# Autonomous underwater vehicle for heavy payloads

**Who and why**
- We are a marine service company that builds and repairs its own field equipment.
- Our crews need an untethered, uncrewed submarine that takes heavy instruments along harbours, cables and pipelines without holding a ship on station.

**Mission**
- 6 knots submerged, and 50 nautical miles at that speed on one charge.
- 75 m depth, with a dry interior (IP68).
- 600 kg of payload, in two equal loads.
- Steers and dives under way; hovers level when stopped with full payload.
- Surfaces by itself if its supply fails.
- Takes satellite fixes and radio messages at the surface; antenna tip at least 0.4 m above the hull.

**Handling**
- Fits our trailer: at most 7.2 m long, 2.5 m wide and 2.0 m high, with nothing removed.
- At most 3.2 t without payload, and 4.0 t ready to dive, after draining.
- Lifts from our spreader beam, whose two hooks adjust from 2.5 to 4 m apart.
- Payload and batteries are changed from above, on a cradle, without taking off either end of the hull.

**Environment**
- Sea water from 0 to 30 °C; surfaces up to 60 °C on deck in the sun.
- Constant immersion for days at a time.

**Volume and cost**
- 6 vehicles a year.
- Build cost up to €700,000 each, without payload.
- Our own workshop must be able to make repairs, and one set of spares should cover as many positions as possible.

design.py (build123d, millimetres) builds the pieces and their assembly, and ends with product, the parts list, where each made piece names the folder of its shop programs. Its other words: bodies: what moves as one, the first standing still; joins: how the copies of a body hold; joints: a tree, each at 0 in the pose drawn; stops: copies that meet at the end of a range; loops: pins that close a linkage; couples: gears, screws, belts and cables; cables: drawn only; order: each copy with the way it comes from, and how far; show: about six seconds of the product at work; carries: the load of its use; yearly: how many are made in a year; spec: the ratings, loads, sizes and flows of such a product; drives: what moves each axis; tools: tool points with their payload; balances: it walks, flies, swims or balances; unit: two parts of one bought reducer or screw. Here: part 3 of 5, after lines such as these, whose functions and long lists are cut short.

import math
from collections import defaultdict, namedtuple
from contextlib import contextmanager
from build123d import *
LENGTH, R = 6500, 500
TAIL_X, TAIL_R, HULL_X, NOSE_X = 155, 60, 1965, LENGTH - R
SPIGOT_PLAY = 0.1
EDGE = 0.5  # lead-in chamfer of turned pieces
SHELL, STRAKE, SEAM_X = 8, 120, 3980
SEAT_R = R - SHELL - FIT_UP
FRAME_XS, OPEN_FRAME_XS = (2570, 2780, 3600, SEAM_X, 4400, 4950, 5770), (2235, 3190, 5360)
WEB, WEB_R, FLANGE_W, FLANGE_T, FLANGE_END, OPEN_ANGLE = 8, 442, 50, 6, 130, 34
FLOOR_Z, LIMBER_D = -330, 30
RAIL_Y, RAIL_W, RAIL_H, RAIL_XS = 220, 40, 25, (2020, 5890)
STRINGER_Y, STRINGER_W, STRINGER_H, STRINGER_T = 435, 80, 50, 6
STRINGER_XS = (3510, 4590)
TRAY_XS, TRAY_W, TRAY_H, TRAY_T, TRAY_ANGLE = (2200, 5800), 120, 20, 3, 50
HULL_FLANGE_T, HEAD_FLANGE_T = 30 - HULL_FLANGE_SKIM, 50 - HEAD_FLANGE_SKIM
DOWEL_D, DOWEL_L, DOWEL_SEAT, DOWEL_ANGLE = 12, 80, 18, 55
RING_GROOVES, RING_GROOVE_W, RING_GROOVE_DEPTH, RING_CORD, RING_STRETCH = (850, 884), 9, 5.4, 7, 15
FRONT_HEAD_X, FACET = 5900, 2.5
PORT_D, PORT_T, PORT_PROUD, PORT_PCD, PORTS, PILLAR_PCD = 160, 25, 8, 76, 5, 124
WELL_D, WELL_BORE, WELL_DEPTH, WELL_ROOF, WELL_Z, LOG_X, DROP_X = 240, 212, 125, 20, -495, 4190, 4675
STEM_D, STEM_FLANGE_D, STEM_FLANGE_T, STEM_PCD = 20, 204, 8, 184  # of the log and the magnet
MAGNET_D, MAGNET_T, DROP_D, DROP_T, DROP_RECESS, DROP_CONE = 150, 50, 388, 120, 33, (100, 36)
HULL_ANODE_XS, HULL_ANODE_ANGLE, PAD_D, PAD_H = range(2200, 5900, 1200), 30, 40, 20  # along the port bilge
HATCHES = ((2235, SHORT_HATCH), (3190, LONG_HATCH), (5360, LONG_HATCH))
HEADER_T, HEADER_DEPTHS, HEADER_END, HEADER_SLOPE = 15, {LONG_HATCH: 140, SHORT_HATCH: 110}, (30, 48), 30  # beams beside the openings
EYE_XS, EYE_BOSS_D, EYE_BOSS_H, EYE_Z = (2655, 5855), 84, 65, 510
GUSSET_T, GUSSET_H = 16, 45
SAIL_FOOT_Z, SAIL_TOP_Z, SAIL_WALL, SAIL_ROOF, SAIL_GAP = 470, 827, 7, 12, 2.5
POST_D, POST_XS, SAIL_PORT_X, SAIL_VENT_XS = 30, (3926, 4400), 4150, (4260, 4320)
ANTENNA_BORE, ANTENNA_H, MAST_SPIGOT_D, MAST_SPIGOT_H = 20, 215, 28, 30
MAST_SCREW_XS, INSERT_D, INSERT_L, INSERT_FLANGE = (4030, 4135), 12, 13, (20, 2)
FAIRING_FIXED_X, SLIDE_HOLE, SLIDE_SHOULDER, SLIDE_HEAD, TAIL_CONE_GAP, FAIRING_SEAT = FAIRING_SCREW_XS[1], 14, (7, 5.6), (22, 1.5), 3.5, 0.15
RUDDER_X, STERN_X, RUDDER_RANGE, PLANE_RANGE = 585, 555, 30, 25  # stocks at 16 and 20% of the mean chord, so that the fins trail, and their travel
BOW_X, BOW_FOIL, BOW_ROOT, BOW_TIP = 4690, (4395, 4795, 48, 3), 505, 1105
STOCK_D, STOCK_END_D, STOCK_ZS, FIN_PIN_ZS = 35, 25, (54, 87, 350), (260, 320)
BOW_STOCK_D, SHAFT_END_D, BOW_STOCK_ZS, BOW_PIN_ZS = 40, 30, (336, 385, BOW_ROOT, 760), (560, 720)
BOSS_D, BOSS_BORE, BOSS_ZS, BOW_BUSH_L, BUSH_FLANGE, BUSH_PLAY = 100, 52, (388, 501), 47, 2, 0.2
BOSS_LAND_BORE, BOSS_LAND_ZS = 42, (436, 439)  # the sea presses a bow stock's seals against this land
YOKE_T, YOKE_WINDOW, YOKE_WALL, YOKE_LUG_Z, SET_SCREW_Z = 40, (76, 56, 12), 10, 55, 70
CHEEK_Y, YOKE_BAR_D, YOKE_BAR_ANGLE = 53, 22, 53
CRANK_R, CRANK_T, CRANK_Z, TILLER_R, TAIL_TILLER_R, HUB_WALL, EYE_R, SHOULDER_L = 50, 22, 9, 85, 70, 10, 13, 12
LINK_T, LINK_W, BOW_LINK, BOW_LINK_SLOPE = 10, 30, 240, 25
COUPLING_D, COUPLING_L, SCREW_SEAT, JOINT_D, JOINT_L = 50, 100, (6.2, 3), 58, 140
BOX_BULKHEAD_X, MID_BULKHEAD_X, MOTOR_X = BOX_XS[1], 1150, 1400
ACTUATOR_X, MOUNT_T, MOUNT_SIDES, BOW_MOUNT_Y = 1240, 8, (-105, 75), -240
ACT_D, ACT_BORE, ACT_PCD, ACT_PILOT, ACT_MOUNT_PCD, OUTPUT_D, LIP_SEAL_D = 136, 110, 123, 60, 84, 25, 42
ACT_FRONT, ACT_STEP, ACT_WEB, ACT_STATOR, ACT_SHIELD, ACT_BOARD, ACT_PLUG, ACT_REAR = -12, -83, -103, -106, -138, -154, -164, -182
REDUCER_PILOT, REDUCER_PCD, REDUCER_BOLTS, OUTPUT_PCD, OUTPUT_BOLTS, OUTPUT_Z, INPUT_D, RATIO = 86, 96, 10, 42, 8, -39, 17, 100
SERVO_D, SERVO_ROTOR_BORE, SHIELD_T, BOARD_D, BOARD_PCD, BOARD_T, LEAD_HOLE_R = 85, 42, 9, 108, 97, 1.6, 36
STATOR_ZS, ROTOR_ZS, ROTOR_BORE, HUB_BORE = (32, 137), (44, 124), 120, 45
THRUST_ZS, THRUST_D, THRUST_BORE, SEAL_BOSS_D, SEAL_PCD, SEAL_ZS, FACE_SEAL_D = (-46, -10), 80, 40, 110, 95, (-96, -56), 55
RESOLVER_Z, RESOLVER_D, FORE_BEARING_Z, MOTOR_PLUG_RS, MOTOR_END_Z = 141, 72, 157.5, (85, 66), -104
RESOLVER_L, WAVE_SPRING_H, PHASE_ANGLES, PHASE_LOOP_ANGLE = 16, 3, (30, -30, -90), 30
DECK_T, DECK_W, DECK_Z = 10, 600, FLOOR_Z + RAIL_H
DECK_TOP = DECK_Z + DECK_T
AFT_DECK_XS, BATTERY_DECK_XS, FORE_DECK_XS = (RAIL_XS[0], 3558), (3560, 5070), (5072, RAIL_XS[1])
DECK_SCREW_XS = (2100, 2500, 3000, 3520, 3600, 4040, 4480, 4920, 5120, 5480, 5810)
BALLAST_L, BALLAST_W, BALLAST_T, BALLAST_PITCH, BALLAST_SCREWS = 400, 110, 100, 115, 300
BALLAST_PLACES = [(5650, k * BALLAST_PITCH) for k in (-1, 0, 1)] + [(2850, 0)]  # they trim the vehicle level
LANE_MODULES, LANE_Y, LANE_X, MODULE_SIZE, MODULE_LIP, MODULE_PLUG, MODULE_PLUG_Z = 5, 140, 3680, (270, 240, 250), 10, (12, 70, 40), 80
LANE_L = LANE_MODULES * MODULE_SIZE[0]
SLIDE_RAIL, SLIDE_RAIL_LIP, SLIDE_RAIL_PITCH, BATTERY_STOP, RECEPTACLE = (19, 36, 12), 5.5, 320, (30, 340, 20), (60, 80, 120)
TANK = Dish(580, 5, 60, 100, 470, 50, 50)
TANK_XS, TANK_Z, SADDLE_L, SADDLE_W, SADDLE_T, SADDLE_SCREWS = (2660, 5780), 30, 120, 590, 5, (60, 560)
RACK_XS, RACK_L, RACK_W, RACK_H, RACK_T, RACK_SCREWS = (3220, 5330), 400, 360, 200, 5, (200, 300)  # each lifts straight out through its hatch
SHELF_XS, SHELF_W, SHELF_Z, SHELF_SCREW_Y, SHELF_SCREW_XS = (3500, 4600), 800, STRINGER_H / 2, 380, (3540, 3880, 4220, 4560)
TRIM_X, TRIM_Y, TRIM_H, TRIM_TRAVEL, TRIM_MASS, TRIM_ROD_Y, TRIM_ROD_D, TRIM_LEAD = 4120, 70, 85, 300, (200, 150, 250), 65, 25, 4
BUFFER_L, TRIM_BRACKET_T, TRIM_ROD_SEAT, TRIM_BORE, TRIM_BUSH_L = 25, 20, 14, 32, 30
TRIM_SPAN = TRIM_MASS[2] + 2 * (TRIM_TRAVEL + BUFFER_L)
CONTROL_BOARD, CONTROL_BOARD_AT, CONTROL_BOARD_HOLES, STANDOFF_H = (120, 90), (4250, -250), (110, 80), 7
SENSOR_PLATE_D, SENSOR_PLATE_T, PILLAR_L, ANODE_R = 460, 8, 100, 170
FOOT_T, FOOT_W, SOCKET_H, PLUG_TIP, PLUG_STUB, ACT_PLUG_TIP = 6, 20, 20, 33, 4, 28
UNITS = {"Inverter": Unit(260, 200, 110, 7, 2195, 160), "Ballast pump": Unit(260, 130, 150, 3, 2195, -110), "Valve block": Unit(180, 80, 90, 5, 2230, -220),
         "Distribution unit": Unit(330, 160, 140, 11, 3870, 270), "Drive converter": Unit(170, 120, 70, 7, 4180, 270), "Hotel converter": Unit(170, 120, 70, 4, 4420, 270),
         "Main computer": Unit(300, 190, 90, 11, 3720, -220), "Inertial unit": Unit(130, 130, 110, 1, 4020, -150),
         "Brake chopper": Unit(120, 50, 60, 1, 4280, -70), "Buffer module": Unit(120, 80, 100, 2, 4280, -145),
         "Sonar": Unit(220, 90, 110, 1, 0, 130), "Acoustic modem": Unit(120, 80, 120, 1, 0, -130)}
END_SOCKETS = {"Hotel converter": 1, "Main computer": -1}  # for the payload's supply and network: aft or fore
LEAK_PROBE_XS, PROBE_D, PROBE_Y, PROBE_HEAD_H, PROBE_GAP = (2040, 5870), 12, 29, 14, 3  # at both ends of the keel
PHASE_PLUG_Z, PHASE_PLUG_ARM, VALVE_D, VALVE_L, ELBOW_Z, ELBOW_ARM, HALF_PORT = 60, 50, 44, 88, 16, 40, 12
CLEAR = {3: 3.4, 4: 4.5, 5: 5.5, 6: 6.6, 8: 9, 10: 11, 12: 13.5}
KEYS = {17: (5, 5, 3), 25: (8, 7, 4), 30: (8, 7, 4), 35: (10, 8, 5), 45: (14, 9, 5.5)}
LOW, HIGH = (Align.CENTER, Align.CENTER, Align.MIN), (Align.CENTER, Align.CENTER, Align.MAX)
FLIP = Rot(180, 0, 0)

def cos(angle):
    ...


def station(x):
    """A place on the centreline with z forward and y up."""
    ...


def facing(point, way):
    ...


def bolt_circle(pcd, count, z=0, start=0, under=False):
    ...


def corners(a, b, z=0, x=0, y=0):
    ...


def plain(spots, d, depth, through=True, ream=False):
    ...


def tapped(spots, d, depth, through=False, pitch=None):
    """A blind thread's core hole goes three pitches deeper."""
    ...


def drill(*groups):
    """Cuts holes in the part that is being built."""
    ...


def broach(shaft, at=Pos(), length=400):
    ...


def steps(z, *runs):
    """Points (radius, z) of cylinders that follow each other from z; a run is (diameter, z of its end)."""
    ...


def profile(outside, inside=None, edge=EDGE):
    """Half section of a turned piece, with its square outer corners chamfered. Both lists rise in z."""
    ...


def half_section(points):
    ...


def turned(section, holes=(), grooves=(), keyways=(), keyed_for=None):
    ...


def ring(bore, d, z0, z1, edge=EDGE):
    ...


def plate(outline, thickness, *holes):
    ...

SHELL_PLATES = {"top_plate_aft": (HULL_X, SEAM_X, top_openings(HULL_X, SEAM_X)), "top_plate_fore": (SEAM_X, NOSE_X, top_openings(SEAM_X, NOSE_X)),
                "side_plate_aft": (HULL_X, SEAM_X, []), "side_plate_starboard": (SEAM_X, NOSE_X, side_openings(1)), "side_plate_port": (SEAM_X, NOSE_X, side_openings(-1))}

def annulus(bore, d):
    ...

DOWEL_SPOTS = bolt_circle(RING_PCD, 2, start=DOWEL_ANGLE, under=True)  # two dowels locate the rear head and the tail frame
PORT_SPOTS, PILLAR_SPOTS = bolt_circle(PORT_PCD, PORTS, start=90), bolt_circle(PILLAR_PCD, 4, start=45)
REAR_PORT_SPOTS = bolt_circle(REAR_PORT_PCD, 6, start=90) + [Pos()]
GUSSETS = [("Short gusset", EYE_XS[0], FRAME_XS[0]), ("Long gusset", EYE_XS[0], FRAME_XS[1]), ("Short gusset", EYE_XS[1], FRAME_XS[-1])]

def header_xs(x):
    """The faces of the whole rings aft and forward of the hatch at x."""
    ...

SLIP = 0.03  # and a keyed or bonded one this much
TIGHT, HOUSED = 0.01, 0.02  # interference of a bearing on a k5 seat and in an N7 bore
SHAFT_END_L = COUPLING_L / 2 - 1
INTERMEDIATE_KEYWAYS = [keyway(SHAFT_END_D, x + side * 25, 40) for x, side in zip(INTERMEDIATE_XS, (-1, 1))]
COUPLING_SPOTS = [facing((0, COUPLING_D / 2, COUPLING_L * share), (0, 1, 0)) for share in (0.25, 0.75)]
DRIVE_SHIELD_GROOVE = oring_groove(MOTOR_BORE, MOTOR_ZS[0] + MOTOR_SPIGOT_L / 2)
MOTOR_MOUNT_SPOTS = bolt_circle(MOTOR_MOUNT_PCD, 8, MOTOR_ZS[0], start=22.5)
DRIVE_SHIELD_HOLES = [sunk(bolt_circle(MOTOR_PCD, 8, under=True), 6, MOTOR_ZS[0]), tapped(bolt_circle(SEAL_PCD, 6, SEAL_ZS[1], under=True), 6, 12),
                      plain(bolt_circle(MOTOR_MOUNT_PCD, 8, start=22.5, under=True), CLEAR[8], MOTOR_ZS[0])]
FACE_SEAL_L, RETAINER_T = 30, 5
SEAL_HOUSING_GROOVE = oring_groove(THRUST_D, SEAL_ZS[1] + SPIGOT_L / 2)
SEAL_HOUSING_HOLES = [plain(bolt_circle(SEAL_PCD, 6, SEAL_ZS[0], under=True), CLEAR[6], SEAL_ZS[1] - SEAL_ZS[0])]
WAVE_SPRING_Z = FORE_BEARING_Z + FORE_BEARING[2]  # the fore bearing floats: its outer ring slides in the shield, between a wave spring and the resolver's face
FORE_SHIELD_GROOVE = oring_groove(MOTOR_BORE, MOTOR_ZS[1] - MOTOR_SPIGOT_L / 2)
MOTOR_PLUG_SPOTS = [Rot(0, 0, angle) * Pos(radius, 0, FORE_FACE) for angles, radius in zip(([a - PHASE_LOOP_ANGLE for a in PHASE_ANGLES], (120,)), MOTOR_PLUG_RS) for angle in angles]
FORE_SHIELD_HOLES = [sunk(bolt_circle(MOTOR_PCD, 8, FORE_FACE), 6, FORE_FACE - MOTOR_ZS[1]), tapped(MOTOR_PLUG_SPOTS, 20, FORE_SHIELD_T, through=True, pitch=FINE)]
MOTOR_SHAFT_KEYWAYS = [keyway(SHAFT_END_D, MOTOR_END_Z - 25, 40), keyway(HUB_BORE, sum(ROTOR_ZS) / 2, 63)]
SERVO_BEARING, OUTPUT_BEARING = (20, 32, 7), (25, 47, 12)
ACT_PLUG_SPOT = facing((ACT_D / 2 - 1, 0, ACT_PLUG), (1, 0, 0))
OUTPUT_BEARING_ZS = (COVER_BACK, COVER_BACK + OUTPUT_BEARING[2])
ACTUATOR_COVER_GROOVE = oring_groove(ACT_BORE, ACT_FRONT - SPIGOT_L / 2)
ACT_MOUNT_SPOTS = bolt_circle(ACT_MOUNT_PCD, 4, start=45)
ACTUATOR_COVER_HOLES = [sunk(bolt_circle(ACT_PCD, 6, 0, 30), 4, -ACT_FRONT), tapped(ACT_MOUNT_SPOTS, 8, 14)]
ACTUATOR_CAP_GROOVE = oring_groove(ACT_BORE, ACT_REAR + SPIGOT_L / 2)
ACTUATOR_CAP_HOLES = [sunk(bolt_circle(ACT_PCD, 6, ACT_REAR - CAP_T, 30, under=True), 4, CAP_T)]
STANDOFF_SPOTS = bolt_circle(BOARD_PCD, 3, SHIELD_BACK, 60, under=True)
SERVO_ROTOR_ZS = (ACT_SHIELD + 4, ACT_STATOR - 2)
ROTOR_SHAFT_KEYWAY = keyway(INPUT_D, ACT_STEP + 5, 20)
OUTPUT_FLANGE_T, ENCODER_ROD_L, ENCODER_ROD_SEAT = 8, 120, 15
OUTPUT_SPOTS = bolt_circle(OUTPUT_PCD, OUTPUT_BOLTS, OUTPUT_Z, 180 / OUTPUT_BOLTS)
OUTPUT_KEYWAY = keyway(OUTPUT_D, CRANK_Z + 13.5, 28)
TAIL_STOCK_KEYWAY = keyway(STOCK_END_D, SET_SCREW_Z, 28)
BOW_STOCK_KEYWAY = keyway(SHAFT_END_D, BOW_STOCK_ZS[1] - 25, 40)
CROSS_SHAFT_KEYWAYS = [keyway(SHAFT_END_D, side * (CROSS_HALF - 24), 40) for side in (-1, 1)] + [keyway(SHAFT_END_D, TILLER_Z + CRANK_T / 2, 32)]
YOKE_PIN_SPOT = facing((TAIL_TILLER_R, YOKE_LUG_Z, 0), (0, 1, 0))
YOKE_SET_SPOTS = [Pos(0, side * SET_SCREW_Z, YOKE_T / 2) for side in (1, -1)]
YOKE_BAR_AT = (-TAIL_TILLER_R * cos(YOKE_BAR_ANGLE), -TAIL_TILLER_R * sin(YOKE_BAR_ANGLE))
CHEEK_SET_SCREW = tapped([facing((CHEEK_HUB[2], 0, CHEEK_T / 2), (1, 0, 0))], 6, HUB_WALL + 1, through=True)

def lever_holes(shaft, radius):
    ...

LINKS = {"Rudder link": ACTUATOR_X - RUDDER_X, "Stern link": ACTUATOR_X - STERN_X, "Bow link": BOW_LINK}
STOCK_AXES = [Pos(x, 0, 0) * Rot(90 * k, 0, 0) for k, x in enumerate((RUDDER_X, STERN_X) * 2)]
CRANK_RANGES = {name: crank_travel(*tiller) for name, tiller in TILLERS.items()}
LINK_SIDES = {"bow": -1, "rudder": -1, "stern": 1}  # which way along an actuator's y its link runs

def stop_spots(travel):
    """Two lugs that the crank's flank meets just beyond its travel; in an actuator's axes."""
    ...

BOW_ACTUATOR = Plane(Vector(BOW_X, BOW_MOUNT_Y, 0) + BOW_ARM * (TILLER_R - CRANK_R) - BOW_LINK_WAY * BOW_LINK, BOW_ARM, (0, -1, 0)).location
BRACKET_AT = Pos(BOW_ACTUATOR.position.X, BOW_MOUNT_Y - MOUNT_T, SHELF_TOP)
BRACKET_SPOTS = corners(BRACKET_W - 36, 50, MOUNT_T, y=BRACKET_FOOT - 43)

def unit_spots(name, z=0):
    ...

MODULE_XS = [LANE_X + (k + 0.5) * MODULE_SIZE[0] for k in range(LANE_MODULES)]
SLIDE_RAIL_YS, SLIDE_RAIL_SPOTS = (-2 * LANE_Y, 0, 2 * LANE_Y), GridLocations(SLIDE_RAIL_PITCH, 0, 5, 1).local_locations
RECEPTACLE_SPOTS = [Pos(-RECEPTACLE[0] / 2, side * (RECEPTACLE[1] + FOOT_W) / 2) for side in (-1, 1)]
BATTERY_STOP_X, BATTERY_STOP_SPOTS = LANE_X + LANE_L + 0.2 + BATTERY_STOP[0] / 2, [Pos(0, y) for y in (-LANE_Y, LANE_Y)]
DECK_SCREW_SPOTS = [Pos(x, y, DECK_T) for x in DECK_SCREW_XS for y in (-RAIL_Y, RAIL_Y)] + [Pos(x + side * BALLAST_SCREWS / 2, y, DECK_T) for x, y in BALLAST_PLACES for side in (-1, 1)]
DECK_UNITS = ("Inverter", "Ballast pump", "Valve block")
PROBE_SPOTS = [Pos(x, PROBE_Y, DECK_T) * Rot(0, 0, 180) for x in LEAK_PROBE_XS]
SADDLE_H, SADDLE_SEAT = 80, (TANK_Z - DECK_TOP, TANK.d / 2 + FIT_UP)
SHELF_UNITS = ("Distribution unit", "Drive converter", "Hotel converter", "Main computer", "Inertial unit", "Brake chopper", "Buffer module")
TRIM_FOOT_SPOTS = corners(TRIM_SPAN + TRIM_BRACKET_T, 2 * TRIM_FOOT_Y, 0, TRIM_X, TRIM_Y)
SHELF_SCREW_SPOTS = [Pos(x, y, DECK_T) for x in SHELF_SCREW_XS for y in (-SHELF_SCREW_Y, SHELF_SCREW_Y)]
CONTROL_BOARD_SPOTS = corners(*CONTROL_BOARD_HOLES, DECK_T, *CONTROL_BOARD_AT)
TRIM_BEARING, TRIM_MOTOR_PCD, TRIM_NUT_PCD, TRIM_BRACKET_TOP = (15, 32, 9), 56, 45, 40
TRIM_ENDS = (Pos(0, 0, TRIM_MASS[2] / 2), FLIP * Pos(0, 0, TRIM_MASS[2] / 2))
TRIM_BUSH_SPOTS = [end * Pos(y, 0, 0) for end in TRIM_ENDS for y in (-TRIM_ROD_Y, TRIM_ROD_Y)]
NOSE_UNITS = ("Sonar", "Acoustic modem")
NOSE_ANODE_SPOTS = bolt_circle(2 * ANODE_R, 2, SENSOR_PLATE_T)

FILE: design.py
SENSOR_PLATE_HOLES = [plain([Pos(0, 0, SENSOR_PLATE_T) * spot for spot in PILLAR_SPOTS], CLEAR[8], SENSOR_PLATE_T), tapped(NOSE_ANODE_SPOTS, 8, SENSOR_PLATE_T, True),
                      tapped([spot for name in NOSE_UNITS for spot in unit_spots(name, SENSOR_PLATE_T)], 6, SENSOR_PLATE_T, True)]


def sensor_plate_outline():
    return annulus(PORT_PCD + 16, SENSOR_PLATE_D)


def make_sensor_plate():
    return plate(sensor_plate_outline(), SENSOR_PLATE_T, *SENSOR_PLATE_HOLES)


# ============================================================ Bought parts, to their catalogue sizes
SCREW_HEADS = {"Cap": {3: 5.5, 5: 8.5, 6: 10, 8: 13, 12: 18}, "Button": {8: 14}}
HEX_KEY = {3: 2.5, 4: 3, 5: 4, 6: 5, 8: 6, 10: 8, 12: 10}


def make_screw(kind, d, length):
    """ISO 4762 cap, ISO 7380 button, ISO 10642 countersunk or ISO 4026 set screw."""
    tip = [(0, -length), (0.4 * d, -length), (d / 2, 0.1 * d - length)]
    head = SCREW_HEADS.get(kind, {}).get(d, 0) / 2
    top = {"Cap": [(d / 2, 0), (head, 0), (head, 0.9 * d), (head - 0.1 * d, d)], "Set": [(d / 2, 0)],
           "Button": [(d / 2, 0), (head, 0), (head, 0.08 * d), (0.9 * head, 0.22 * d), (0.68 * head, 0.43 * d), (0.42 * head, 0.55 * d)]}.get(kind, [(d / 2, -0.62 * d), (1.12 * d, 0)])
    height = top[-1][1]
    with BuildPart() as part:
        revolve(half_section(tip + top + [(0, height)]), Axis.Z)
        with BuildSketch(Plane.XY.offset(height)):
            RegularPolygon((HEX_KEY[d] if kind == "Cap" else d / 2 if kind == "Set" else HEX_KEY[d] * 0.82) / 2, 6, major_radius=False)
        extrude(amount=-0.4 * d, mode=Mode.SUBTRACT)
    return part.part


def make_ring(bore, d, length, edge=EDGE):
    """Bearing ring, seal, plain bush, pin or magnet, standing on z = 0."""
    return turned(ring(bore, d, 0, length, edge))


def make_mast_insert():
    flange_d, flange_t = INSERT_FLANGE
    return turned(profile(steps(0, (INSERT_D, INSERT_L - flange_t), (flange_d, INSERT_L)), steps(0, (8, INSERT_L)), edge=0.3))


def make_wave_spring(bore=42, d=51, strip=0.5, waves=3, pressed=0.2):
    """As fitted, it is drawn a little into the ring that it presses."""
    def section(angle):
        z = -pressed + (WAVE_SPRING_H + pressed - strip) * (1 + cos(waves * angle)) / 2
        return Rot(0, 0, angle) * half_section([(bore / 2, z), (d / 2, z), (d / 2, z + strip), (bore / 2, z + strip)])
    sections = [section(angle) for angle in range(0, 351, 10)]
    with BuildPart() as part:
        loft(sections, ruled=True)
    return part.part


JOINT_SPOTS, JOINT_WALL = [facing((0, JOINT_D / 2, z), (0, 1, 0)) for z in (COUPLING_L / 4, JOINT_L - COUPLING_L / 4)], (JOINT_D - SHAFT_END_D) / 2


def make_universal_joint():
    """Two keyed hubs; the cross between them lies in a boot."""
    hub = SHAFT_END_L + 1
    with BuildPart() as part:
        add(turned(profile(steps(0, (JOINT_D, hub + 2), (JOINT_D - 6, JOINT_L - hub - 2), (JOINT_D, JOINT_L)))))
        drill(plain([FLIP, Pos(0, 0, JOINT_L)], SHAFT_END_D, hub, False), plain(JOINT_SPOTS, 6, JOINT_WALL + 1))
        for z in (0, JOINT_L):
            broach(SHAFT_END_D, Pos(0, 0, z), 2 * hub)
    return part.part


def make_bearing_ring(bore, d, width, outer):
    parting = bore + 0.32 * (d - bore)
    return make_ring(parting + 0.2, d, width, 0.3) if outer else make_ring(bore, parting, width, 0.3)


def make_oring(bore, cord):
    with BuildPart() as part:
        Torus((bore + cord) / 2, cord / 2)
    return part.part


def make_key(shaft, length):
    """DIN 6885 A, lying along x on z = 0."""
    with BuildPart() as part:
        with BuildSketch():
            SlotOverall(length - 0.2, KEYS[shaft][0])
        extrude(amount=KEYS[shaft][1])
    return part.part


def make_fitting(thread, thread_l, hexagon, hexagon_l, body, body_l, stub=0):
    """Anything that screws into a port: thread and lead stub below z = 0, hexagon and body above."""
    with BuildPart() as part:
        Cylinder(thread / 2, thread_l, align=HIGH)
        if stub:
            Cylinder(0.35 * thread, thread_l + stub, align=HIGH)
        with BuildSketch():
            RegularPolygon(hexagon / 2, 6, major_radius=False)
        extrude(amount=hexagon_l)
        if body:
            Cylinder(body / 2, hexagon_l + body_l, align=LOW)
            chamfer(part.edges().group_by(Axis.Z)[-1], body / 8)
    return part.part


def make_elbow(thread_l, body, height, arm_d, arm_z, arm, stub=0):
    """An M20 fitting whose lead or hose leaves square to it, along +x."""
    with BuildPart() as part:
        add(make_fitting(20, thread_l, 27, 8, body, height - 8, stub))
        with Locations(facing((0, 0, arm_z), (1, 0, 0))):
            Cylinder(arm_d / 2, arm, align=LOW)
    return part.part


def make_gland():
    with BuildPart() as part:
        add(make_fitting(20, HALF_PORT, 27, 8, 24, 17))
        drill(plain([Pos(0, 0, 25)], 12.2, 25 + HALF_PORT))
    return part.part


def make_fairing_screw():
    (shoulder_d, shoulder_l), (head_d, head_t) = SLIDE_SHOULDER, SLIDE_HEAD
    with BuildPart() as part:
        revolve(half_section(profile(steps(-10, (5, 0), (shoulder_d, shoulder_l), (head_d, shoulder_l + head_t)))), Axis.Z)
        with BuildSketch(Plane.XY.offset(shoulder_l + head_t)):
            RegularPolygon(1.5, 6, major_radius=False)
        extrude(amount=-3, mode=Mode.SUBTRACT)
    return part.part


def make_pillar(d, male_l, hexagon, length, depth):
    with BuildPart() as part:
        add(make_fitting(d, male_l, hexagon, length, 0, 0))
        drill(plain([Pos(0, 0, length)], d, depth, through=False))
    return part.part


def make_shoulder_screw():
    """ISO 7379, shoulder 12 x 12, M10."""
    with BuildPart() as part:
        revolve(half_section(profile(steps(-16, (10, 0), (12 - SLIP, SHOULDER_L), (18, SHOULDER_L + 9)))), Axis.Z)
        with BuildSketch(Plane.XY.offset(SHOULDER_L + 9)):
            RegularPolygon(3, 6, major_radius=False)
        extrude(amount=-5, mode=Mode.SUBTRACT)
    return part.part


def make_lifting_eye():
    with BuildPart() as part:
        revolve(half_section([(0, -36), (12, -36), (12, 0), (25, 0), (25, 8), (17, 18), (0, 18)]), Axis.Z)
        with Locations(Pos(0, 0, 45) * Rot(90, 0, -90)):
            Torus(35, 10)
    return part.part


def make_beacon():
    with BuildPart() as part:
        Cylinder(17, 85, align=LOW)
        fillet(part.edges().group_by(Axis.Z)[-1], 12)
        Cylinder(6, SAIL_ROOF + 4, align=HIGH)
    return part.part


def make_antenna():
    return turned(profile(steps(-SAIL_ROOF - 4, (12, 0), (ANTENNA_BORE - 2, ANTENNA_H))))


def socket_x(unit, k):
    return (k - (unit.sockets - 1) / 2) * unit.l / (unit.sockets + 0.5)


def make_unit(name):
    """A cased unit with two feet and a row of sockets on top."""
    unit = UNITS[name]
    with BuildPart() as part:
        with BuildSketch():
            RectangleRounded(unit.l, unit.w, 8)
        extrude(amount=unit.h)
        chamfer(part.edges().group_by(Axis.Z)[-1], 3)
        Box(unit.l + 2 * FOOT_W, unit.w, FOOT_T, align=LOW)
        with Locations(*[(socket_x(unit, k), 0, unit.h) for k in range(unit.sockets)]):
            Cylinder(11, SOCKET_H, align=LOW)
        if name in END_SOCKETS:
            with Locations(facing((END_SOCKETS[name] * unit.l / 2, 0, 0.6 * unit.h), (END_SOCKETS[name], 0, 0))):
                Cylinder(11, SOCKET_H, align=LOW)
        drill(plain(corners(unit.l + FOOT_W, unit.w - FOOT_W, FOOT_T), CLEAR[6], FOOT_T))
    return part.part


def add_plug(x, play=0, mode=Mode.ADD):
    """The shrouded plug for power and bus that stands forward from a face at x."""
    with Locations((x, 0, MODULE_PLUG_Z)):
        Box(*[size + play for size in MODULE_PLUG], align=(Align.MIN, Align.CENTER, Align.CENTER), mode=mode)


def make_battery_module():
    length, width, height = MODULE_SIZE
    with BuildPart() as part:
        with BuildSketch():
            RectangleRounded(length, width, 6)
        extrude(amount=height)
        Box(length - 12, width + 2 * MODULE_LIP, FOOT_T, align=LOW)
        add_plug(length / 2)
        add_plug(-length / 2, 1, Mode.SUBTRACT)
        with Locations((length / 2, 0, height - 45)):  # grip
            Box(50, 110, 30, mode=Mode.SUBTRACT)
    return part.part


def make_battery_receptacle():
    length, width, height = RECEPTACLE
    with BuildPart() as part:
        with Locations((-length / 2, 0, 0)):
            Box(length, width, height, align=LOW)
            Box(length, width + 2 * FOOT_W, FOOT_T, align=LOW)
        add_plug(0)
        drill(plain([Pos(0, 0, FOOT_T) * spot for spot in RECEPTACLE_SPOTS], CLEAR[8], FOOT_T))
    return part.part


PROBE_L = DECK_TOP + R - SHELL - PROBE_GAP


def make_leak_probe():
    """Its stem passes through the deck, and ends just over the keel."""
    with BuildPart() as part:
        with Locations((0, PROBE_Y / 2, 0)):
            Box(24, PROBE_Y + 20, FOOT_T, align=LOW)
        with Locations((0, PROBE_Y, PROBE_HEAD_H)):
            Cylinder(PROBE_D / 2, PROBE_HEAD_H + PROBE_L, align=HIGH)
        drill(plain([Pos(0, 0, FOOT_T)], CLEAR[6], FOOT_T))
    return part.part


def make_anode():
    return turned(profile([(40, 0), (40, 8), (32, 22)], steps(0, (CLEAR[8], 8), (24, 22)), edge=0))


# Magnet and log are screwed up from outside. A plain stem with O-rings passes the roof, and its plug follows it out.
STEM = steps(-STEM_FLANGE_T, (STEM_FLANGE_D, 0), (STEM_D - SPIGOT_PLAY, WELL_ROOF), (14, WELL_ROOF + 8))
STEM_SCREW_SPOTS = bolt_circle(STEM_PCD, 4, -STEM_FLANGE_T, 45, under=True)


def make_release_magnet():
    return turned(profile(steps(-MAGNET_T, (MAGNET_D, -STEM_FLANGE_T)) + STEM), [plain(STEM_SCREW_SPOTS, CLEAR[6], STEM_FLANGE_T)])


def make_doppler_log():
    with BuildPart() as part:
        add(turned(profile([(45, -112), *steps(-95, (160, -STEM_FLANGE_T)), *STEM], edge=0), [plain(STEM_SCREW_SPOTS, CLEAR[6], STEM_FLANGE_T)]))
        with Locations(*[Rot(0, 0, 90 * k) * Pos(55, 0, -102) * Rot(0, -25, 0) for k in range(4)]):
            Cylinder(18, 18)
    return part.part


def make_stator(bore, d, length):
    """A wound lamination stack with its end turns."""
    return turned(profile(steps(0, (d, length)), steps(0, (bore + 4, 0.12 * length), (bore, 0.88 * length), (bore + 4, length))))


REDUCER_FLANGE_T = 13


def make_reducer_case():
    section = profile(steps(ACT_STEP - 5, (REDUCER_PILOT - SLIP, ACT_STEP), (107, ACT_STEP + REDUCER_FLANGE_T), (REDUCER_PILOT, OUTPUT_Z - 2)), steps(ACT_STEP - 5, (60.2, OUTPUT_Z - 2)))
    return turned(section, [plain(bolt_circle(REDUCER_PCD, REDUCER_BOLTS, ACT_STEP + REDUCER_FLANGE_T), CLEAR[5], REDUCER_FLANGE_T)])


def make_reducer_output():
    return turned(ring(20, 60, OUTPUT_Z - 21, OUTPUT_Z), [plain(OUTPUT_SPOTS, 8, 14, False)])


def make_wave_generator():
    return turned(profile(steps(ACT_STEP - 8, (26, ACT_STEP - 4), (60, OUTPUT_Z - 21.2)), steps(ACT_STEP - 8, (INPUT_D, OUTPUT_Z - 21.2))), keyed_for=INPUT_D)


TRIM_DRIVE_Z, TRIM_DRIVE_L = -TRIM_SPAN / 2 - TRIM_BRACKET_T, 28


def drive_flat():
    """What the flat on the lead screw's driven end takes away."""
    return Solid.make_box(10, 20, TRIM_DRIVE_L, Plane((6, -10, TRIM_DRIVE_Z - TRIM_DRIVE_L)))


def make_lead_screw():
    with BuildPart() as part:
        revolve(half_section(profile(steps(TRIM_DRIVE_Z - TRIM_DRIVE_L, (TRIM_BEARING[0] + TIGHT, -TRIM_SPAN / 2), (20, TRIM_SPAN / 2), (TRIM_BEARING[0] + TIGHT, TRIM_SPAN / 2 + 12)))), Axis.Z)
        add(drive_flat(), mode=Mode.SUBTRACT)
    return part.part


def make_lead_nut():
    return turned(profile(steps(-32, (TRIM_BORE - SPIGOT_PLAY, 0), (55, 12)), steps(-32, (20.1, 12))), [plain(bolt_circle(TRIM_NUT_PCD, 6, 12), CLEAR[6], 12)])


def make_trim_motor():
    section = profile(steps(-150, (42, -70), (44, -8), (68, 0)), steps(-150, (0, -TRIM_DRIVE_L - 3), (24.2, 0)))
    return turned(section, [plain(bolt_circle(TRIM_MOTOR_PCD, 4, -8, 45, under=True), CLEAR[5], 8)])


def make_trim_motor_output():
    with BuildPart() as part:
        Cylinder(12, TRIM_DRIVE_L + 2.9, align=HIGH)
        with BuildSketch():
            Circle(TRIM_BEARING[0] / 2 + TIGHT)
            with Locations((6, 0)):
                Rectangle(10, 20, align=(Align.MIN, Align.CENTER), mode=Mode.SUBTRACT)
        extrude(amount=-TRIM_DRIVE_L, mode=Mode.SUBTRACT)
    return part.part


# ============================================================ Where each copy lies, and the order in which it gets there
LIFT = Pos(0, 0, R)
FORE, PORT, UP = Vector(1, 0, 0), Vector(0, 1, 0), Vector(0, 0, 1)
PLACES, BODIES, JOINS, BENCHES = defaultdict(list), defaultdict(list), [], [[]]
SCREW_STANDARDS = {"Cap": "ISO4762", "Button": "ISO7380", "Countersunk": "ISO10642", "Painted": "ISO10642", "Set": "ISO4026"}
SCREWS = {}


def numbers(vector):
    return [round(v, 4) + 0 for v in vector]


def point(at, x=0, y=0, z=0):
    return (at * Pos(x, y, z)).position


def way(at, x=0, y=0, z=0):
    return point(at, x, y, z) - at.position


def step(copies, *moves):
    """moves lead from the copies' place outward."""
    entry = {"put": list(copies)}
    if len(moves) == 1:
        entry |= {"from": numbers(moves[0].normalized()), "travel": round(moves[0].length)}
    elif moves:
        entry["path"] = [numbers(move) for move in moves]
    BENCHES[-1].append(entry)


def place(piece, at, body="hull"):
    PLACES[piece].append(LIFT * at)
    BODIES[body].append(f"{piece}-{len(PLACES[piece])}")
    return BODIES[body][-1]


def put(piece, at, *moves, body="hull", **joins):
    """Places one copy and fits it; weld=, press=, glue= or magnet= name what it is joined to. Stainless is welded to steel with 309L."""
    copy = place(piece, at, body)
    step([copy], *moves)
    for kind, others in joins.items():
        JOINS.extend([copy, other, kind] for other in ([others] if isinstance(others, str) else others))
    return copy


@contextmanager
def bench(name, *moves):
    """What is put inside is built aside, and then fitted as one."""
    BENCHES.append([])
    yield
    group = {"group": name, "steps": BENCHES.pop()}
    BENCHES[-1].append(group)
    step(["@" + name], *moves)


def fasten(kind, d, length, at, spots, body="hull", lift=0, then=()):
    """The screws are stainless A4-80, and go in with thread locker"""
    piece = f"{kind} screw M{d}x{length}"
    SCREWS[piece] = (kind, d, length)
    rows = defaultdict(list)
    for spot in spots:
        rows[tuple(numbers(way(at * spot, z=1)))].append(place(piece, at * spot * Pos(0, 0, lift), body))
    for direction, copies in rows.items():
        step(copies, Vector(direction) * (length + 2), *then)


def fit_key(at, slot, body):
    seat = at * Plane((slot.floor, 0, slot.z), (0, 0, 1), (1, 0, 0)).location
    width, height, _ = KEYS[slot.shaft]
    return put(f"Key {width}x{height}x{slot.length}", seat, way(seat, z=12), body=body)


def fit_bearing(name, at, move, body, shaft=None, seat=None):
    rings = place(f"{name} inner ring", at, body), place(f"{name} outer ring", at)
    step(rings, move)
    JOINS.extend([copy, other, "press"] for copy, other in zip(rings, (shaft, seat)) if other)
    return rings


def screw_in(piece, at, travel=35):
    return put(piece, at, way(at, z=travel))


def from_aft(x, lift=0):
    """Moves that take a piece whose fore end is at x out through the open rear flange."""
    return ([UP * lift] if lift else []) + [FORE * (HULL_X - 50 - x)]


def from_hatch(x, y):
    """Moves that take a piece at x, y out through the fore hatch."""
    return [FORE * (RACK_XS[1] - x), *[PORT * -y] * bool(y), UP * 2 * R]

# ---- The pressure hull is welded up
def build_hull():
    out = lambda angle, travel=150: way(Rot(angle, 0, 0), z=travel)
    aft = [put("Side plate aft", Pos(HULL_X, 0, 0) * Rot(STRAKE, 0, 0))]
    fore = [put("Side plate starboard", Pos(SEAM_X, 0, 0) * Rot(STRAKE, 0, 0), FORE * 100, weld=aft)]
    webs, flanges = {}, {}
    for x in sorted(FRAME_XS + OPEN_FRAME_XS):
        with bench(f"frame at {x}", out(STRAKE, -400)):
            name, starts = ("Frame", [-FLANGE_END]) if x in FRAME_XS else ("Open frame", [OPEN_ANGLE, -FLANGE_END])
            webs[x] = put(f"{name} web", station(x - WEB / 2))
            flanges[x] = [put(f"{name} flange", station(x) * Rot(0, 0, start), FORE * 60, weld=webs[x]) for start in starts]
    aft_webs, fore_webs = [w for x, w in webs.items() if x <= SEAM_X], [w for x, w in webs.items() if x >= SEAM_X]
    JOINS.extend([web, shell[0], "weld"] for shell, group in ((aft, aft_webs), (fore, fore_webs)) for web in group)
    for y in (-RAIL_Y, RAIL_Y):
        put("Rail", Pos(RAIL_XS[0], y, FLOOR_Z + RAIL_H / 2), *from_aft(RAIL_XS[1]), weld=list(webs.values()))
    for side, turn in ((1, FLIP), (-1, Rot(0, 180, 0))):
        put("Stringer", Pos(sum(STRINGER_XS) / 2, side * STRINGER_Y, SHELF_Z) * turn, PORT * -side * 100, weld=[flanges[x][0] for x in FRAME_XS if STRINGER_XS[0] < x < STRINGER_XS[1]])
        put("Cable tray", Rot(-side * TRAY_ANGLE, 0, 0) * Pos(TRAY_XS[0], 0, TRAY_R) * FLIP, out(-side * TRAY_ANGLE, -100), weld=[f[-1 if side > 0 else 0] for f in flanges.values()])
    aft.append(put("Side plate aft", Pos(HULL_X, 0, 0) * Rot(-STRAKE, 0, 0), out(-STRAKE), weld=aft + aft_webs))
    fore.append(put("Side plate port", Pos(SEAM_X, 0, 0) * Rot(-STRAKE, 0, 0), out(-STRAKE), weld=fore + aft[1:] + fore_webs))
    headers = []
    for x, length in HATCHES:
        beside = [web for at, web in webs.items() if header_xs(x)[0] - WEB < at < header_xs(x)[1] + WEB]
        for side in (1, -1):
            at = Rot(side * OPEN_ANGLE, 0, 0) * Pos(sum(header_xs(x)) / 2, HEADER_T * (side > 0), HEADER_R) * Rot(90, 0, 0)
            headers.append((x, put(f"{HATCH_NAMES[length]} header", at, out(side * OPEN_ANGLE, 200), weld=beside)))
    put("Well", Pos(LOG_X, 0, WELL_Z), UP * -180, weld=fore)
    with bench("weight well", UP * -180):
        well = put("Weight well", MAGNET_AT * Rot(0, 90, 0))
        put("Weight well roof", MAGNET_AT, UP * 30, weld=well)
    JOINS.extend([well, shell, "weld"] for shell in fore)
    for x, at in zip(HULL_ANODE_XS, PADS):
        put("Anode pad", at, way(at, z=30), weld=(aft if x < SEAM_X else fore)[1])
    bosses = [put("Bow boss", axis, way(axis, z=130), weld=shell) for axis, shell in zip(BOW_AXES, fore)]
    for name, (x0, x1, _), sides, under in (("Top plate aft", SHELL_PLATES["top_plate_aft"], aft, aft_webs), ("Top plate fore", SHELL_PLATES["top_plate_fore"], fore, fore_webs)):
        with bench(name.lower(), UP * 300):
            top = put(name, Pos(x0, 0, 0))
            for x, length in HATCHES:
                if x0 < x < x1:
                    put(f"{HATCH_NAMES[length]} coaming", Pos(x, 0, 0), UP * -100, weld=top)
            for x in EYE_XS:
                if x0 < x < x1:
                    boss = put("Eye boss", Pos(x, 0, EYE_Z), UP * 80, weld=top)
                    for piece, eye, frame in GUSSETS:
                        if eye == x:
                            at = Pos(x, 0, SEAT_R - GUSSET_H / 2) * Rot(0, 0, 180 * (frame < x)) * Pos(EYE_BOSS_D / 2, 0, 0)
                            put(piece, at, UP * -60, weld=[top, boss, webs[frame]])
            if x0 < SAIL_PORT_X < x1:
                for at in (SAIL_PORTS, SERVICE_PORTS):
                    put("Penetrator plate", at, way(at, z=50), weld=top)
            for x in POST_XS:
                if x0 < x < x1:
                    put("Sail post", Pos(x, 0, R), UP * 50, weld=top)
        JOINS.extend([top, other, "weld"] for other in sides + under + [header for x, header in headers if x0 < x < x1])
        sides.append(top)
    JOINS.append([aft[-1], fore[-1], "weld"])
    with bench("front head", FORE * 150):
        head = put("Front head", station(FRONT_HEAD_X))
        put("Penetrator plate", FRONT_PORTS, FORE * 50, weld=head)
    JOINS.extend([head, shell, "weld"] for shell in fore)
    put("Nose ring", station(NOSE_X), FORE * 200, weld=fore)
    flange = put("Hull flange", station(HULL_X), FORE * -60, weld=aft + [header for _, header in headers[:2]])
    for spot in DOWEL_SPOTS:
        put("Dowel", station(HULL_X) * spot * Pos(0, 0, 0.5 - DOWEL_SEAT), FORE * -30, press=flange)
    return bosses


# ---- Ballast, decks and tanks go in from aft; batteries and racks later, through the hatches
def build_tank(x, number):
    with bench(f"tank {number}", *from_aft(x + TANK.d / 2, 30)):
        saddle = put("Tank saddle", Pos(x, 0, DECK_TOP))
        halves = []
        for at in tank_halves(x):
            with bench(f"tank {number} half {len(halves) + 1}", way(at, z=300)):
                half = put("Tank half", at)
                put("Tank boss", at * TANK_END, way(at, z=40), weld=half)
            JOINS.extend([half, other, "weld"] for other in [saddle, *halves])
            halves.append(half)
        for at, fitting in zip(tank_ports(x), ("Level sensor", "Hose fitting")):
            screw_in(fitting, at)
    fasten("Cap", 8, 16, Pos(x, 0, DECK_TOP), corners(*SADDLE_SCREWS, SADDLE_T), then=from_aft(x + SADDLE_L, SADDLE_H + 10))


def load_bays():
    for y in (-LANE_Y, LANE_Y):
        for x in MODULE_XS:
            put("Battery module", Pos(x, y, DECK_TOP), *from_hatch(x, y))
    stop = Pos(BATTERY_STOP_X, 0, DECK_TOP)
    put("Battery stop", stop, *from_hatch(BATTERY_STOP_X, 0))
    fasten("Cap", 8, 30, stop, BATTERY_STOP_SPOTS, lift=BATTERY_STOP[2], then=from_hatch(BATTERY_STOP_X, 0))
    for x in RACK_XS[::-1]:
        put("Payload rack", Pos(x, 0, DECK_TOP), UP * 2 * R)
        fasten("Cap", 8, 16, Pos(x, 0, DECK_TOP), corners(*RACK_SCREWS, RACK_T))


def fit_unit(name, *moves, then=()):
    put(name, UNIT_BASES[name] * Pos(UNITS[name].x, UNITS[name].y, 0), *moves)
    fasten("Cap", 6, 16, UNIT_BASES[name], unit_spots(name, FOOT_T), then=then)


def fit_out():
    for piece, at in (("Release magnet", MAGNET_AT), ("Doppler log", LOG_AT)):
        put(piece, at, UP * -190)
        fasten("Cap", 6, 16, at, STEM_SCREW_SPOTS)
    for x, y in BALLAST_PLACES:
        put("Ballast bar", Pos(x, y, DECK_Z - BALLAST_T), *from_aft(x + BALLAST_L / 2, 130))
    put("Fore deck", Pos(FORE_DECK_XS[0], 0, DECK_Z), *from_aft(FORE_DECK_XS[1], 60))
    with bench("battery deck", *from_aft(BATTERY_DECK_XS[1], 60)):
        put("Battery deck", Pos(BATTERY_DECK_XS[0], 0, DECK_Z))
        for y in SLIDE_RAIL_YS:
            rail = Pos(LANE_X + LANE_L / 2, y, DECK_TOP)
            put("Battery rail", rail, UP * 30)
            fasten("Cap", 6, 20, rail, SLIDE_RAIL_SPOTS, lift=SLIDE_RAIL[2])
    put("Aft deck", Pos(AFT_DECK_XS[0], 0, DECK_Z), *from_aft(AFT_DECK_XS[1], 60))
    fasten("Countersunk", 8, 20, Pos(0, 0, DECK_Z), DECK_SCREW_SPOTS, then=from_aft(DECK_SCREW_XS[-1], 60))
    for x, spot in zip(LEAK_PROBE_XS[::-1], PROBE_SPOTS[::-1]):
        put("Leak probe", Pos(0, 0, DECK_Z) * spot, *from_aft(x + 20, PROBE_L + 30))
        fasten("Cap", 6, 16, Pos(0, 0, DECK_Z + FOOT_T), [spot], then=from_aft(x + 20, 50))
    build_tank(TANK_XS[1], 1)
    for at in RECEPTACLES:
        put("Battery receptacle", at, *from_aft(LANE_X + MODULE_PLUG[0], 40))
        fasten("Cap", 8, 16, at, RECEPTACLE_SPOTS, lift=FOOT_T)


# ---- One of the three equal fin actuators
def build_actuator(at, name, *moves):
    crank, rotor, front = f"{name} crank", f"{name} rotor", way(at, z=1)
    level = lambda z: at * Pos(0, 0, z)
    with bench(f"{name} actuator", *moves):
        housing = put("Actuator housing", at)
        put("Servo stator", level(ACT_STATOR - SERVO_STATOR_L), front * -90, glue=housing)
        with bench(f"{name} rotor", front * -130):
            shaft = put("Rotor shaft", at, body=rotor)
            put("Servo rotor", level(SERVO_ROTOR_ZS[0]), front * -50, body=rotor, glue=shaft)
            fit_bearing("Bearing 6804", level(ACT_WEB), front * 45, rotor, shaft)
            _, outer = fit_bearing("Bearing 6804", level(ACT_SHIELD - SERVO_BEARING[2]), front * -15, rotor, shaft)
            fit_key(at, ROTOR_SHAFT_KEYWAY, rotor)
        put("Bearing shield", at, front * -60, press=outer)
        for spot in STANDOFF_SPOTS:
            screw_in("Standoff", at * spot, 60)
        with bench(f"{name} output", front * 150):
            output = put("Output shaft", at * Rot(0, 0, 180), body=crank)
            reducer = [place("Reducer case", at), place("Reducer output", at, crank), place("Wave generator", at, rotor)]
            step(reducer, front * -30)
            # The wave generator is bonded to the rotor shaft with retaining compound: the key takes its torque, and the bond its thrust either way.
            JOINS.append([reducer[-1], shaft, "glue"])
            fasten("Cap", 8, 20, at, OUTPUT_SPOTS, crank, OUTPUT_FLANGE_T)
            # The roller bearing comes apart. Its inner ring is pressed on while an anvil can reach the shaft's back through the wave generator's bore.
            put("Output bearing inner ring", level(OUTPUT_BEARING_ZS[0]), front * 70, body=crank, press=output)
            rod = put("Encoder rod", level(ENCODER_ROD_Z), front * -60, body=crank, glue=output)
            put("Encoder magnet", level(ENCODER_ROD_Z - 3), front * -10, body=crank, glue=rod)
        fasten("Cap", 5, 25, at, bolt_circle(REDUCER_PCD, REDUCER_BOLTS, ACT_STEP + REDUCER_FLANGE_T))
        with bench(f"{name} cover", front * 70):
            cover = put("Actuator cover", at)
            put("Actuator O-ring", level(ACTUATOR_COVER_GROOVE[1]), front * -15)
            for z in (MOUNT_T - 15, MOUNT_T - 8):
                put("Output seal", level(z), front * 25, press=cover)
            put("Output bearing outer ring", level(OUTPUT_BEARING_ZS[0]), front * -20, press=cover)
        fasten("Countersunk", 4, 20, at, ACTUATOR_COVER_HOLES[0].spots)
        put("Driver board", level(ACT_BOARD) * FLIP, front * -50)
        fasten("Cap", 3, 6, at, STANDOFF_SPOTS, lift=STANDOFF_H + BOARD_T)
        screw_in("Actuator connector", at * ACT_PLUG_SPOT)
        with bench(f"{name} cap", front * -30):
            put("Actuator cap", at)
            put("Actuator O-ring", level(ACTUATOR_CAP_GROOVE[1]), front * 15)
        fasten("Countersunk", 4, 16, at, ACTUATOR_CAP_HOLES[0].spots)
        fit_key(at * Rot(0, 0, 180), OUTPUT_KEYWAY, crank)
    for spot in ACT_MOUNT_SPOTS:  # those beside a crank that is already there slip in sideways, under its link
        fasten("Countersunk", 8, 20, at, [spot], lift=MOUNT_T, then=[way(at, x=R)] * (name in TAIL_ACTUATORS and point(spot).X > 0))


def crank_at(actuator):
    return actuator * Pos(0, 0, CRANK_Z) * Rot(0, 0, 180)


def link_at(name):
    """Its origin is the crank's eye."""
    return ACTUATORS[name] * Pos(CRANK_R, 0, CRANK_Z + CRANK_T + (SHOULDER_L - LINK_T) / 2) * Rot(0, 0, 90 * LINK_SIDES[name])


def build_link(name, *moves):
    at, piece = link_at(name), f"{name.title()} link"
    with bench(f"{name} link", *moves):
        bar = put(piece, at, body=f"{name} link")
        for x in (0, LINKS[piece]):
            put("Link bush", at * Pos(x, 0, (LINK_T - LINK_BUSH_L) / 2), way(at, z=15), body=f"{name} link", press=bar)


def pin_link(at, body, *moves):
    put("Shoulder screw", at, way(at, z=30), *moves, body=body)


def fit_stops(at, travel, mount):
    for spot in stop_spots(travel):
        put("Stop lug", at * spot, way(at, z=15), weld=mount)


def set_screw(at, spots, body, wall=HUB_WALL, seat=SCREW_SEAT[1], then=()):
    """Its tip bears on the shaft, or on the floor of a seat in it."""
    length = 2 * int((wall + seat) / 2)
    fasten("Set", 6, length, at, spots, body, length - wall - seat, then)


# ---- The bow planes' stocks cross the hull; a cross shaft joins them
def build_bow_stocks(bosses):
    body = "bow planes"
    for axis, boss in zip(BOW_AXES, bosses):
        out = way(axis, z=1)
        put("Bow bush", axis * Pos(0, 0, BOSS_ZS[0]) * FLIP, out * -120, *from_aft(BOW_X + BOSS_D), press=boss)
        for k in range(2):
            put("Bow stock seal", axis * Pos(0, 0, BOSS_LAND_ZS[1] + 7 * k), out * 80, press=boss)
        put("Bow bush", axis * Pos(0, 0, BOSS_ZS[1]), out * 60, press=boss)
    axis = BOW_AXES[0]
    sleeves = [axis * Pos(0, 0, z) for z in (BOW_STOCK_ZS[1] - COUPLING_L, -BOW_STOCK_ZS[1])]
    with bench("cross shaft", *from_aft(BOW_X + 100, 65)):
        put("Cross shaft", axis, body=body)
        for slot in CROSS_SHAFT_KEYWAYS:
            fit_key(axis, slot, body)
        put("Tiller", TILLER_AT, PORT * -100, body=body)
        set_screw(TILLER_AT, lever_holes(SHAFT_END_D, TILLER_R)[2].spots, body, seat=0)
        for at, side, spot in zip(sleeves, (-1, 1), COUPLING_SPOTS):
            put("Coupling", at, PORT * side * 60, body=body)
            set_screw(at, [spot], body)
    for number, (axis, at, spot) in enumerate(zip(BOW_AXES, sleeves, COUPLING_SPOTS[::-1]), 1):
        with bench(f"bow stock {number}", way(axis, z=180)):
            put("Bow stock", axis, body=body)
            fit_key(axis, BOW_STOCK_KEYWAY, body)
        set_screw(at, [spot], body, then=from_aft(BOW_X, 60))


# ---- The shelf, with the bow actuator, the trim slide and the electronics
def build_trim_slide():
    level = lambda z, y=0: TRIM_AT * Pos(y, 0, z)
    rod_ys, half, body = (-TRIM_ROD_Y, TRIM_ROD_Y), TRIM_SPAN / 2, "trim mass"
    with bench("trim slide", UP * 60):
        mass = put("Trim mass", TRIM_AT, body=body)
        for spot in TRIM_BUSH_SPOTS:
            put("Trim bush", TRIM_AT * spot * FLIP, way(TRIM_AT * spot, z=40), body=body, press=mass)
        step([place("Lead screw", TRIM_AT, "trim screw"), place("Lead nut", TRIM_AT * TRIM_ENDS[0], body)], FORE * 650)
        fasten("Cap", 6, 20, TRIM_AT * TRIM_ENDS[0], bolt_circle(TRIM_NUT_PCD, 6, 12), body)
        for y in rod_ys:
            rod = put("Guide rod", level(-half - TRIM_ROD_SEAT + 0.5, y), FORE * 620)
            for z, side in ((-half, -1), (half - BUFFER_L, 1)):
                put("Buffer", level(z, y), FORE * side * 40, press=rod)
        for side, at in zip((-1, 1), (level(-half - TRIM_BRACKET_T), level(half + TRIM_BRACKET_T) * Rot(0, 180, 0))):
            with bench(f"trim bracket {'aft' if side < 0 else 'fore'}", FORE * side * 70):
                bracket = put("Trim bracket", at)
                inner, _ = fit_bearing("Bearing 6002", at * Pos(0, 0, TRIM_BRACKET_T - TRIM_BEARING[2]), FORE * -side * 20, "trim screw", seat=bracket)
            JOINS.append([inner, "Lead screw-1", "press"])
        step([place("Trim motor", level(TRIM_DRIVE_Z)), place("Trim motor output", level(TRIM_DRIVE_Z), "trim screw")], FORE * -50)
        fasten("Cap", 5, 20, level(TRIM_DRIVE_Z), bolt_circle(TRIM_MOTOR_PCD, 4, -8, 45, under=True))
    fasten("Cap", 8, 25, Pos(0, 0, SHELF_Z), [spot * FLIP for spot in TRIM_FOOT_SPOTS])


def build_shelf():
    with bench("shelf", *from_aft(SHELF_XS[1], 3)):
        put("Shelf", Pos(SHELF_XS[0], 0, SHELF_Z))
        with bench("actuator bracket", UP * 50):
            fit_stops(BOW_ACTUATOR, CRANK_RANGES["bow"], put("Actuator bracket", BRACKET_AT))
        fasten("Cap", 8, 16, BRACKET_AT, BRACKET_SPOTS)
        build_actuator(BOW_ACTUATOR, "bow", PORT * 60)
        put("Crank", crank_at(BOW_ACTUATOR), PORT * -40, body="bow crank")
        set_screw(crank_at(BOW_ACTUATOR), lever_holes(OUTPUT_D, CRANK_R)[2].spots, "bow crank", seat=0)
        build_trim_slide()
        for name in SHELF_UNITS:
            fit_unit(name, UP * 200)
        for spot in CONTROL_BOARD_SPOTS:
            screw_in("Board standoff", Pos(0, 0, SHELF_Z) * spot)
        put("Control board", CONTROL_BOARD_PLACE, UP * 50)
        fasten("Cap", 3, 6, CONTROL_BOARD_PLACE, corners(*CONTROL_BOARD_HOLES, BOARD_T))
    fasten("Cap", 6, 16, Pos(0, 0, SHELF_Z), SHELF_SCREW_SPOTS)
    inward = from_hatch(BOW_X - BOW_LINK / 2, BOW_MOUNT_Y - 70)
    build_link("bow", PORT * -40, *inward)
    for x, body in ((0, "bow crank"), (BOW_LINK, "bow planes")):
        pin_link(link_at("bow") * Pos(x, 0, (LINK_T - SHOULDER_L) / 2), body, *inward)


def fit_out_aft_bay():
    build_tank(TANK_XS[0], 2)
    for name in DECK_UNITS:
        fore_end = UNITS[name].x + UNITS[name].l / 2 + FOOT_W
        fit_unit(name, *from_aft(fore_end, 60), then=from_aft(fore_end, 180))


def fit_ports(at, fittings, spots=PORT_SPOTS):
    for spot, fitting in zip(spots, fittings):
        screw_in(fitting, at * spot)


# ---- The rear head shuts the hull
def close_hull():
    with bench("rear head", FORE * -150):
        flange = put("Head flange", station(HULL_X - HEAD_FLANGE_T))
        head = put("Rear head", REAR_HEAD_AT, FORE * -60, weld=flange)
        put("Rear penetrator plate", REAR_PORTS, FORE * -50, weld=head)
        fit_ports(REAR_PORTS, ("Bulkhead connector", *["Phase connector"] * 3, "Sea inlet", *["Bulkhead connector"] * 2), REAR_PORT_SPOTS)
        screw_in("Sea valve", SEA_VALVE_AT)
        for d in RING_GROOVES:
            put(f"Hull O-ring {d - RING_GROOVE_W}", station(HULL_X - RING_GROOVE_DEPTH + RING_CORD / 2), FORE * 20)
    fasten("Cap", 12, 65, station(HULL_X - HEAD_FLANGE_T), [spot for k, spot in enumerate(RING_SPOTS) if k not in UNDER_FEET])


# ---- The propulsion motor
def build_motor():
    at, turning, body = station(MOTOR_X), SHAFT_LINE * Pos(0, 0, MOTOR_X), "propeller"
    level = lambda z: at * Pos(0, 0, z)
    with bench("propulsion motor", FORE * 770):
        put("Drive shield", at)
        put("Motor O-ring", level(DRIVE_SHIELD_GROOVE[1]), FORE * 15)
        with bench("motor shaft", FORE * -260):
            shaft = put("Motor shaft", turning, body=body)
            for z in (sum(THRUST_ZS) / 2, THRUST_ZS[0]):
                fit_bearing("Thrust bearing", level(z), FORE * -150, body, shaft)
            put("Lock nut", level(THRUST_ZS[0] - 9), FORE * -120, body=body)
        with bench("seal housing", FORE * -120):
            housing = put("Seal housing", at)
            put("Seal housing O-ring", level(SEAL_HOUSING_GROOVE[1]), FORE * 15)
        seal = place("Face seal seat", level(SEAL_ZS[0])), place("Face seal sleeve", level(MOTOR_END_Z + 0.1), body)
        step(seal, FORE * -100)
        JOINS.extend([[seal[0], housing, "press"], [seal[1], shaft, "press"]])
        put("Seal retainer", level(SEAL_ZS[0] - RETAINER_T), FORE * -100)
        fasten("Cap", 6, 55, at, SEAL_HOUSING_HOLES[0].spots, lift=RETAINER_T)
        fit_key(turning, MOTOR_SHAFT_KEYWAYS[1], body)
        with bench("motor rotor", FORE * 140):
            hub = put("Rotor hub", turning, body=body)
            put("Motor rotor", level(ROTOR_ZS[0] + 4), FORE * 90, body=body, glue=hub)
        JOINS.append([hub, shaft, "press"])
        put("Resolver rotor", level(RESOLVER_Z), FORE * 40, body=body, glue=shaft)
        with bench("motor housing", FORE * 180):
            housing = put("Motor housing", at)
            put("Motor stator", level(STATOR_ZS[0]), FORE * -140, glue=housing)
        fasten("Countersunk", 6, 25, at, DRIVE_SHIELD_HOLES[0].spots)
        with bench("fore shield", FORE * 50):
            shield = put("Fore shield", at)
            put("Motor O-ring", level(FORE_SHIELD_GROOVE[1]), FORE * -20)
            put("Wave spring", level(WAVE_SPRING_Z), FORE * -45)
            inner, _ = fit_bearing("Bearing 6205", level(FORE_BEARING_Z), FORE * -45, body)
            put("Resolver stator", level(RESOLVER_Z), FORE * -25, glue=shield)
            fit_ports(at, (*["Phase gland"] * 3, "Bulkhead connector"), MOTOR_PLUG_SPOTS)
        JOINS.append([inner, shaft, "press"])
        fasten("Countersunk", 6, 25, at, FORE_SHIELD_HOLES[0].spots)
        fit_key(turning, MOTOR_SHAFT_KEYWAYS[0], body)
        put("Universal joint", FORE_JOINT, FORE * -60, body=body)
        set_screw(FORE_JOINT, JOINT_SPOTS[1:], body, JOINT_WALL)
        with bench("intermediate shaft", FORE * -60):
            put("Intermediate shaft", SHAFT_LINE, body=body)
            for slot in INTERMEDIATE_KEYWAYS:
                fit_key(SHAFT_LINE, slot, body)
            put("Universal joint", AFT_JOINT, FORE * -60, body=body)
            set_screw(AFT_JOINT, JOINT_SPOTS[1:], body, JOINT_WALL)
        set_screw(FORE_JOINT, JOINT_SPOTS[:1], body, JOINT_WALL)
    fasten("Cap", 8, 25, at, MOTOR_MOUNT_SPOTS)


# ---- The tail unit is welded, fitted out on the bench, and bolted on
def fit_stocks(name, axes):
    for number, axis in enumerate(axes, 1):
        with bench(f"{name} stock {number}", way(axis, z=200)):
            put("Tail stock", axis * Rot(0, 0, 180), body=FIN_BODIES[name])
            fit_key(axis * Rot(0, 0, 180), TAIL_STOCK_KEYWAY, FIN_BODIES[name])


def build_yokes():
    """Each goes into the open end of the box with its link."""
    body, yoke = FIN_BODIES["rudder"], STOCK_AXES[0] * station(0)
    with bench("rudder yoke", FORE * -850):
        put("Yoke", yoke, body=body)
        build_link("rudder", UP * 40)
        pin_link(yoke * YOKE_PIN_SPOT, body)
    fit_stocks("rudder", STOCK_AXES[::2])
    set_screw(yoke, YOKE_SET_SPOTS, body, (YOKE_T - STOCK_END_D) / 2, then=[FORE * 120, PORT * R])
    body, yoke = FIN_BODIES["stern"], Plane((STERN_X, 0, 0), FORE, -PORT).location
    cheeks = [yoke * Pos(0, 0, z) for z in (CHEEK_Y, -STOCK_ZS[1])]
    with bench("stern yoke", FORE * -850):
        bar = put("Yoke bar", yoke * Pos(YOKE_BAR_AT), body=body)
        for piece, at, side in zip(("Tiller cheek", "Yoke cheek"), cheeks, (-1, 1)):
            put(piece, at, PORT * side * 30, body=body, weld=bar)
        build_link("stern", PORT * 20, UP * -60)
        pin_link(cheeks[0] * Pos(0, -TAIL_TILLER_R) * FLIP, body)
    fit_stocks("stern", STOCK_AXES[1::2])
    for at in cheeks:
        set_screw(at, CHEEK_SET_SCREW.spots, body, then=[FORE * 120, UP * -R])
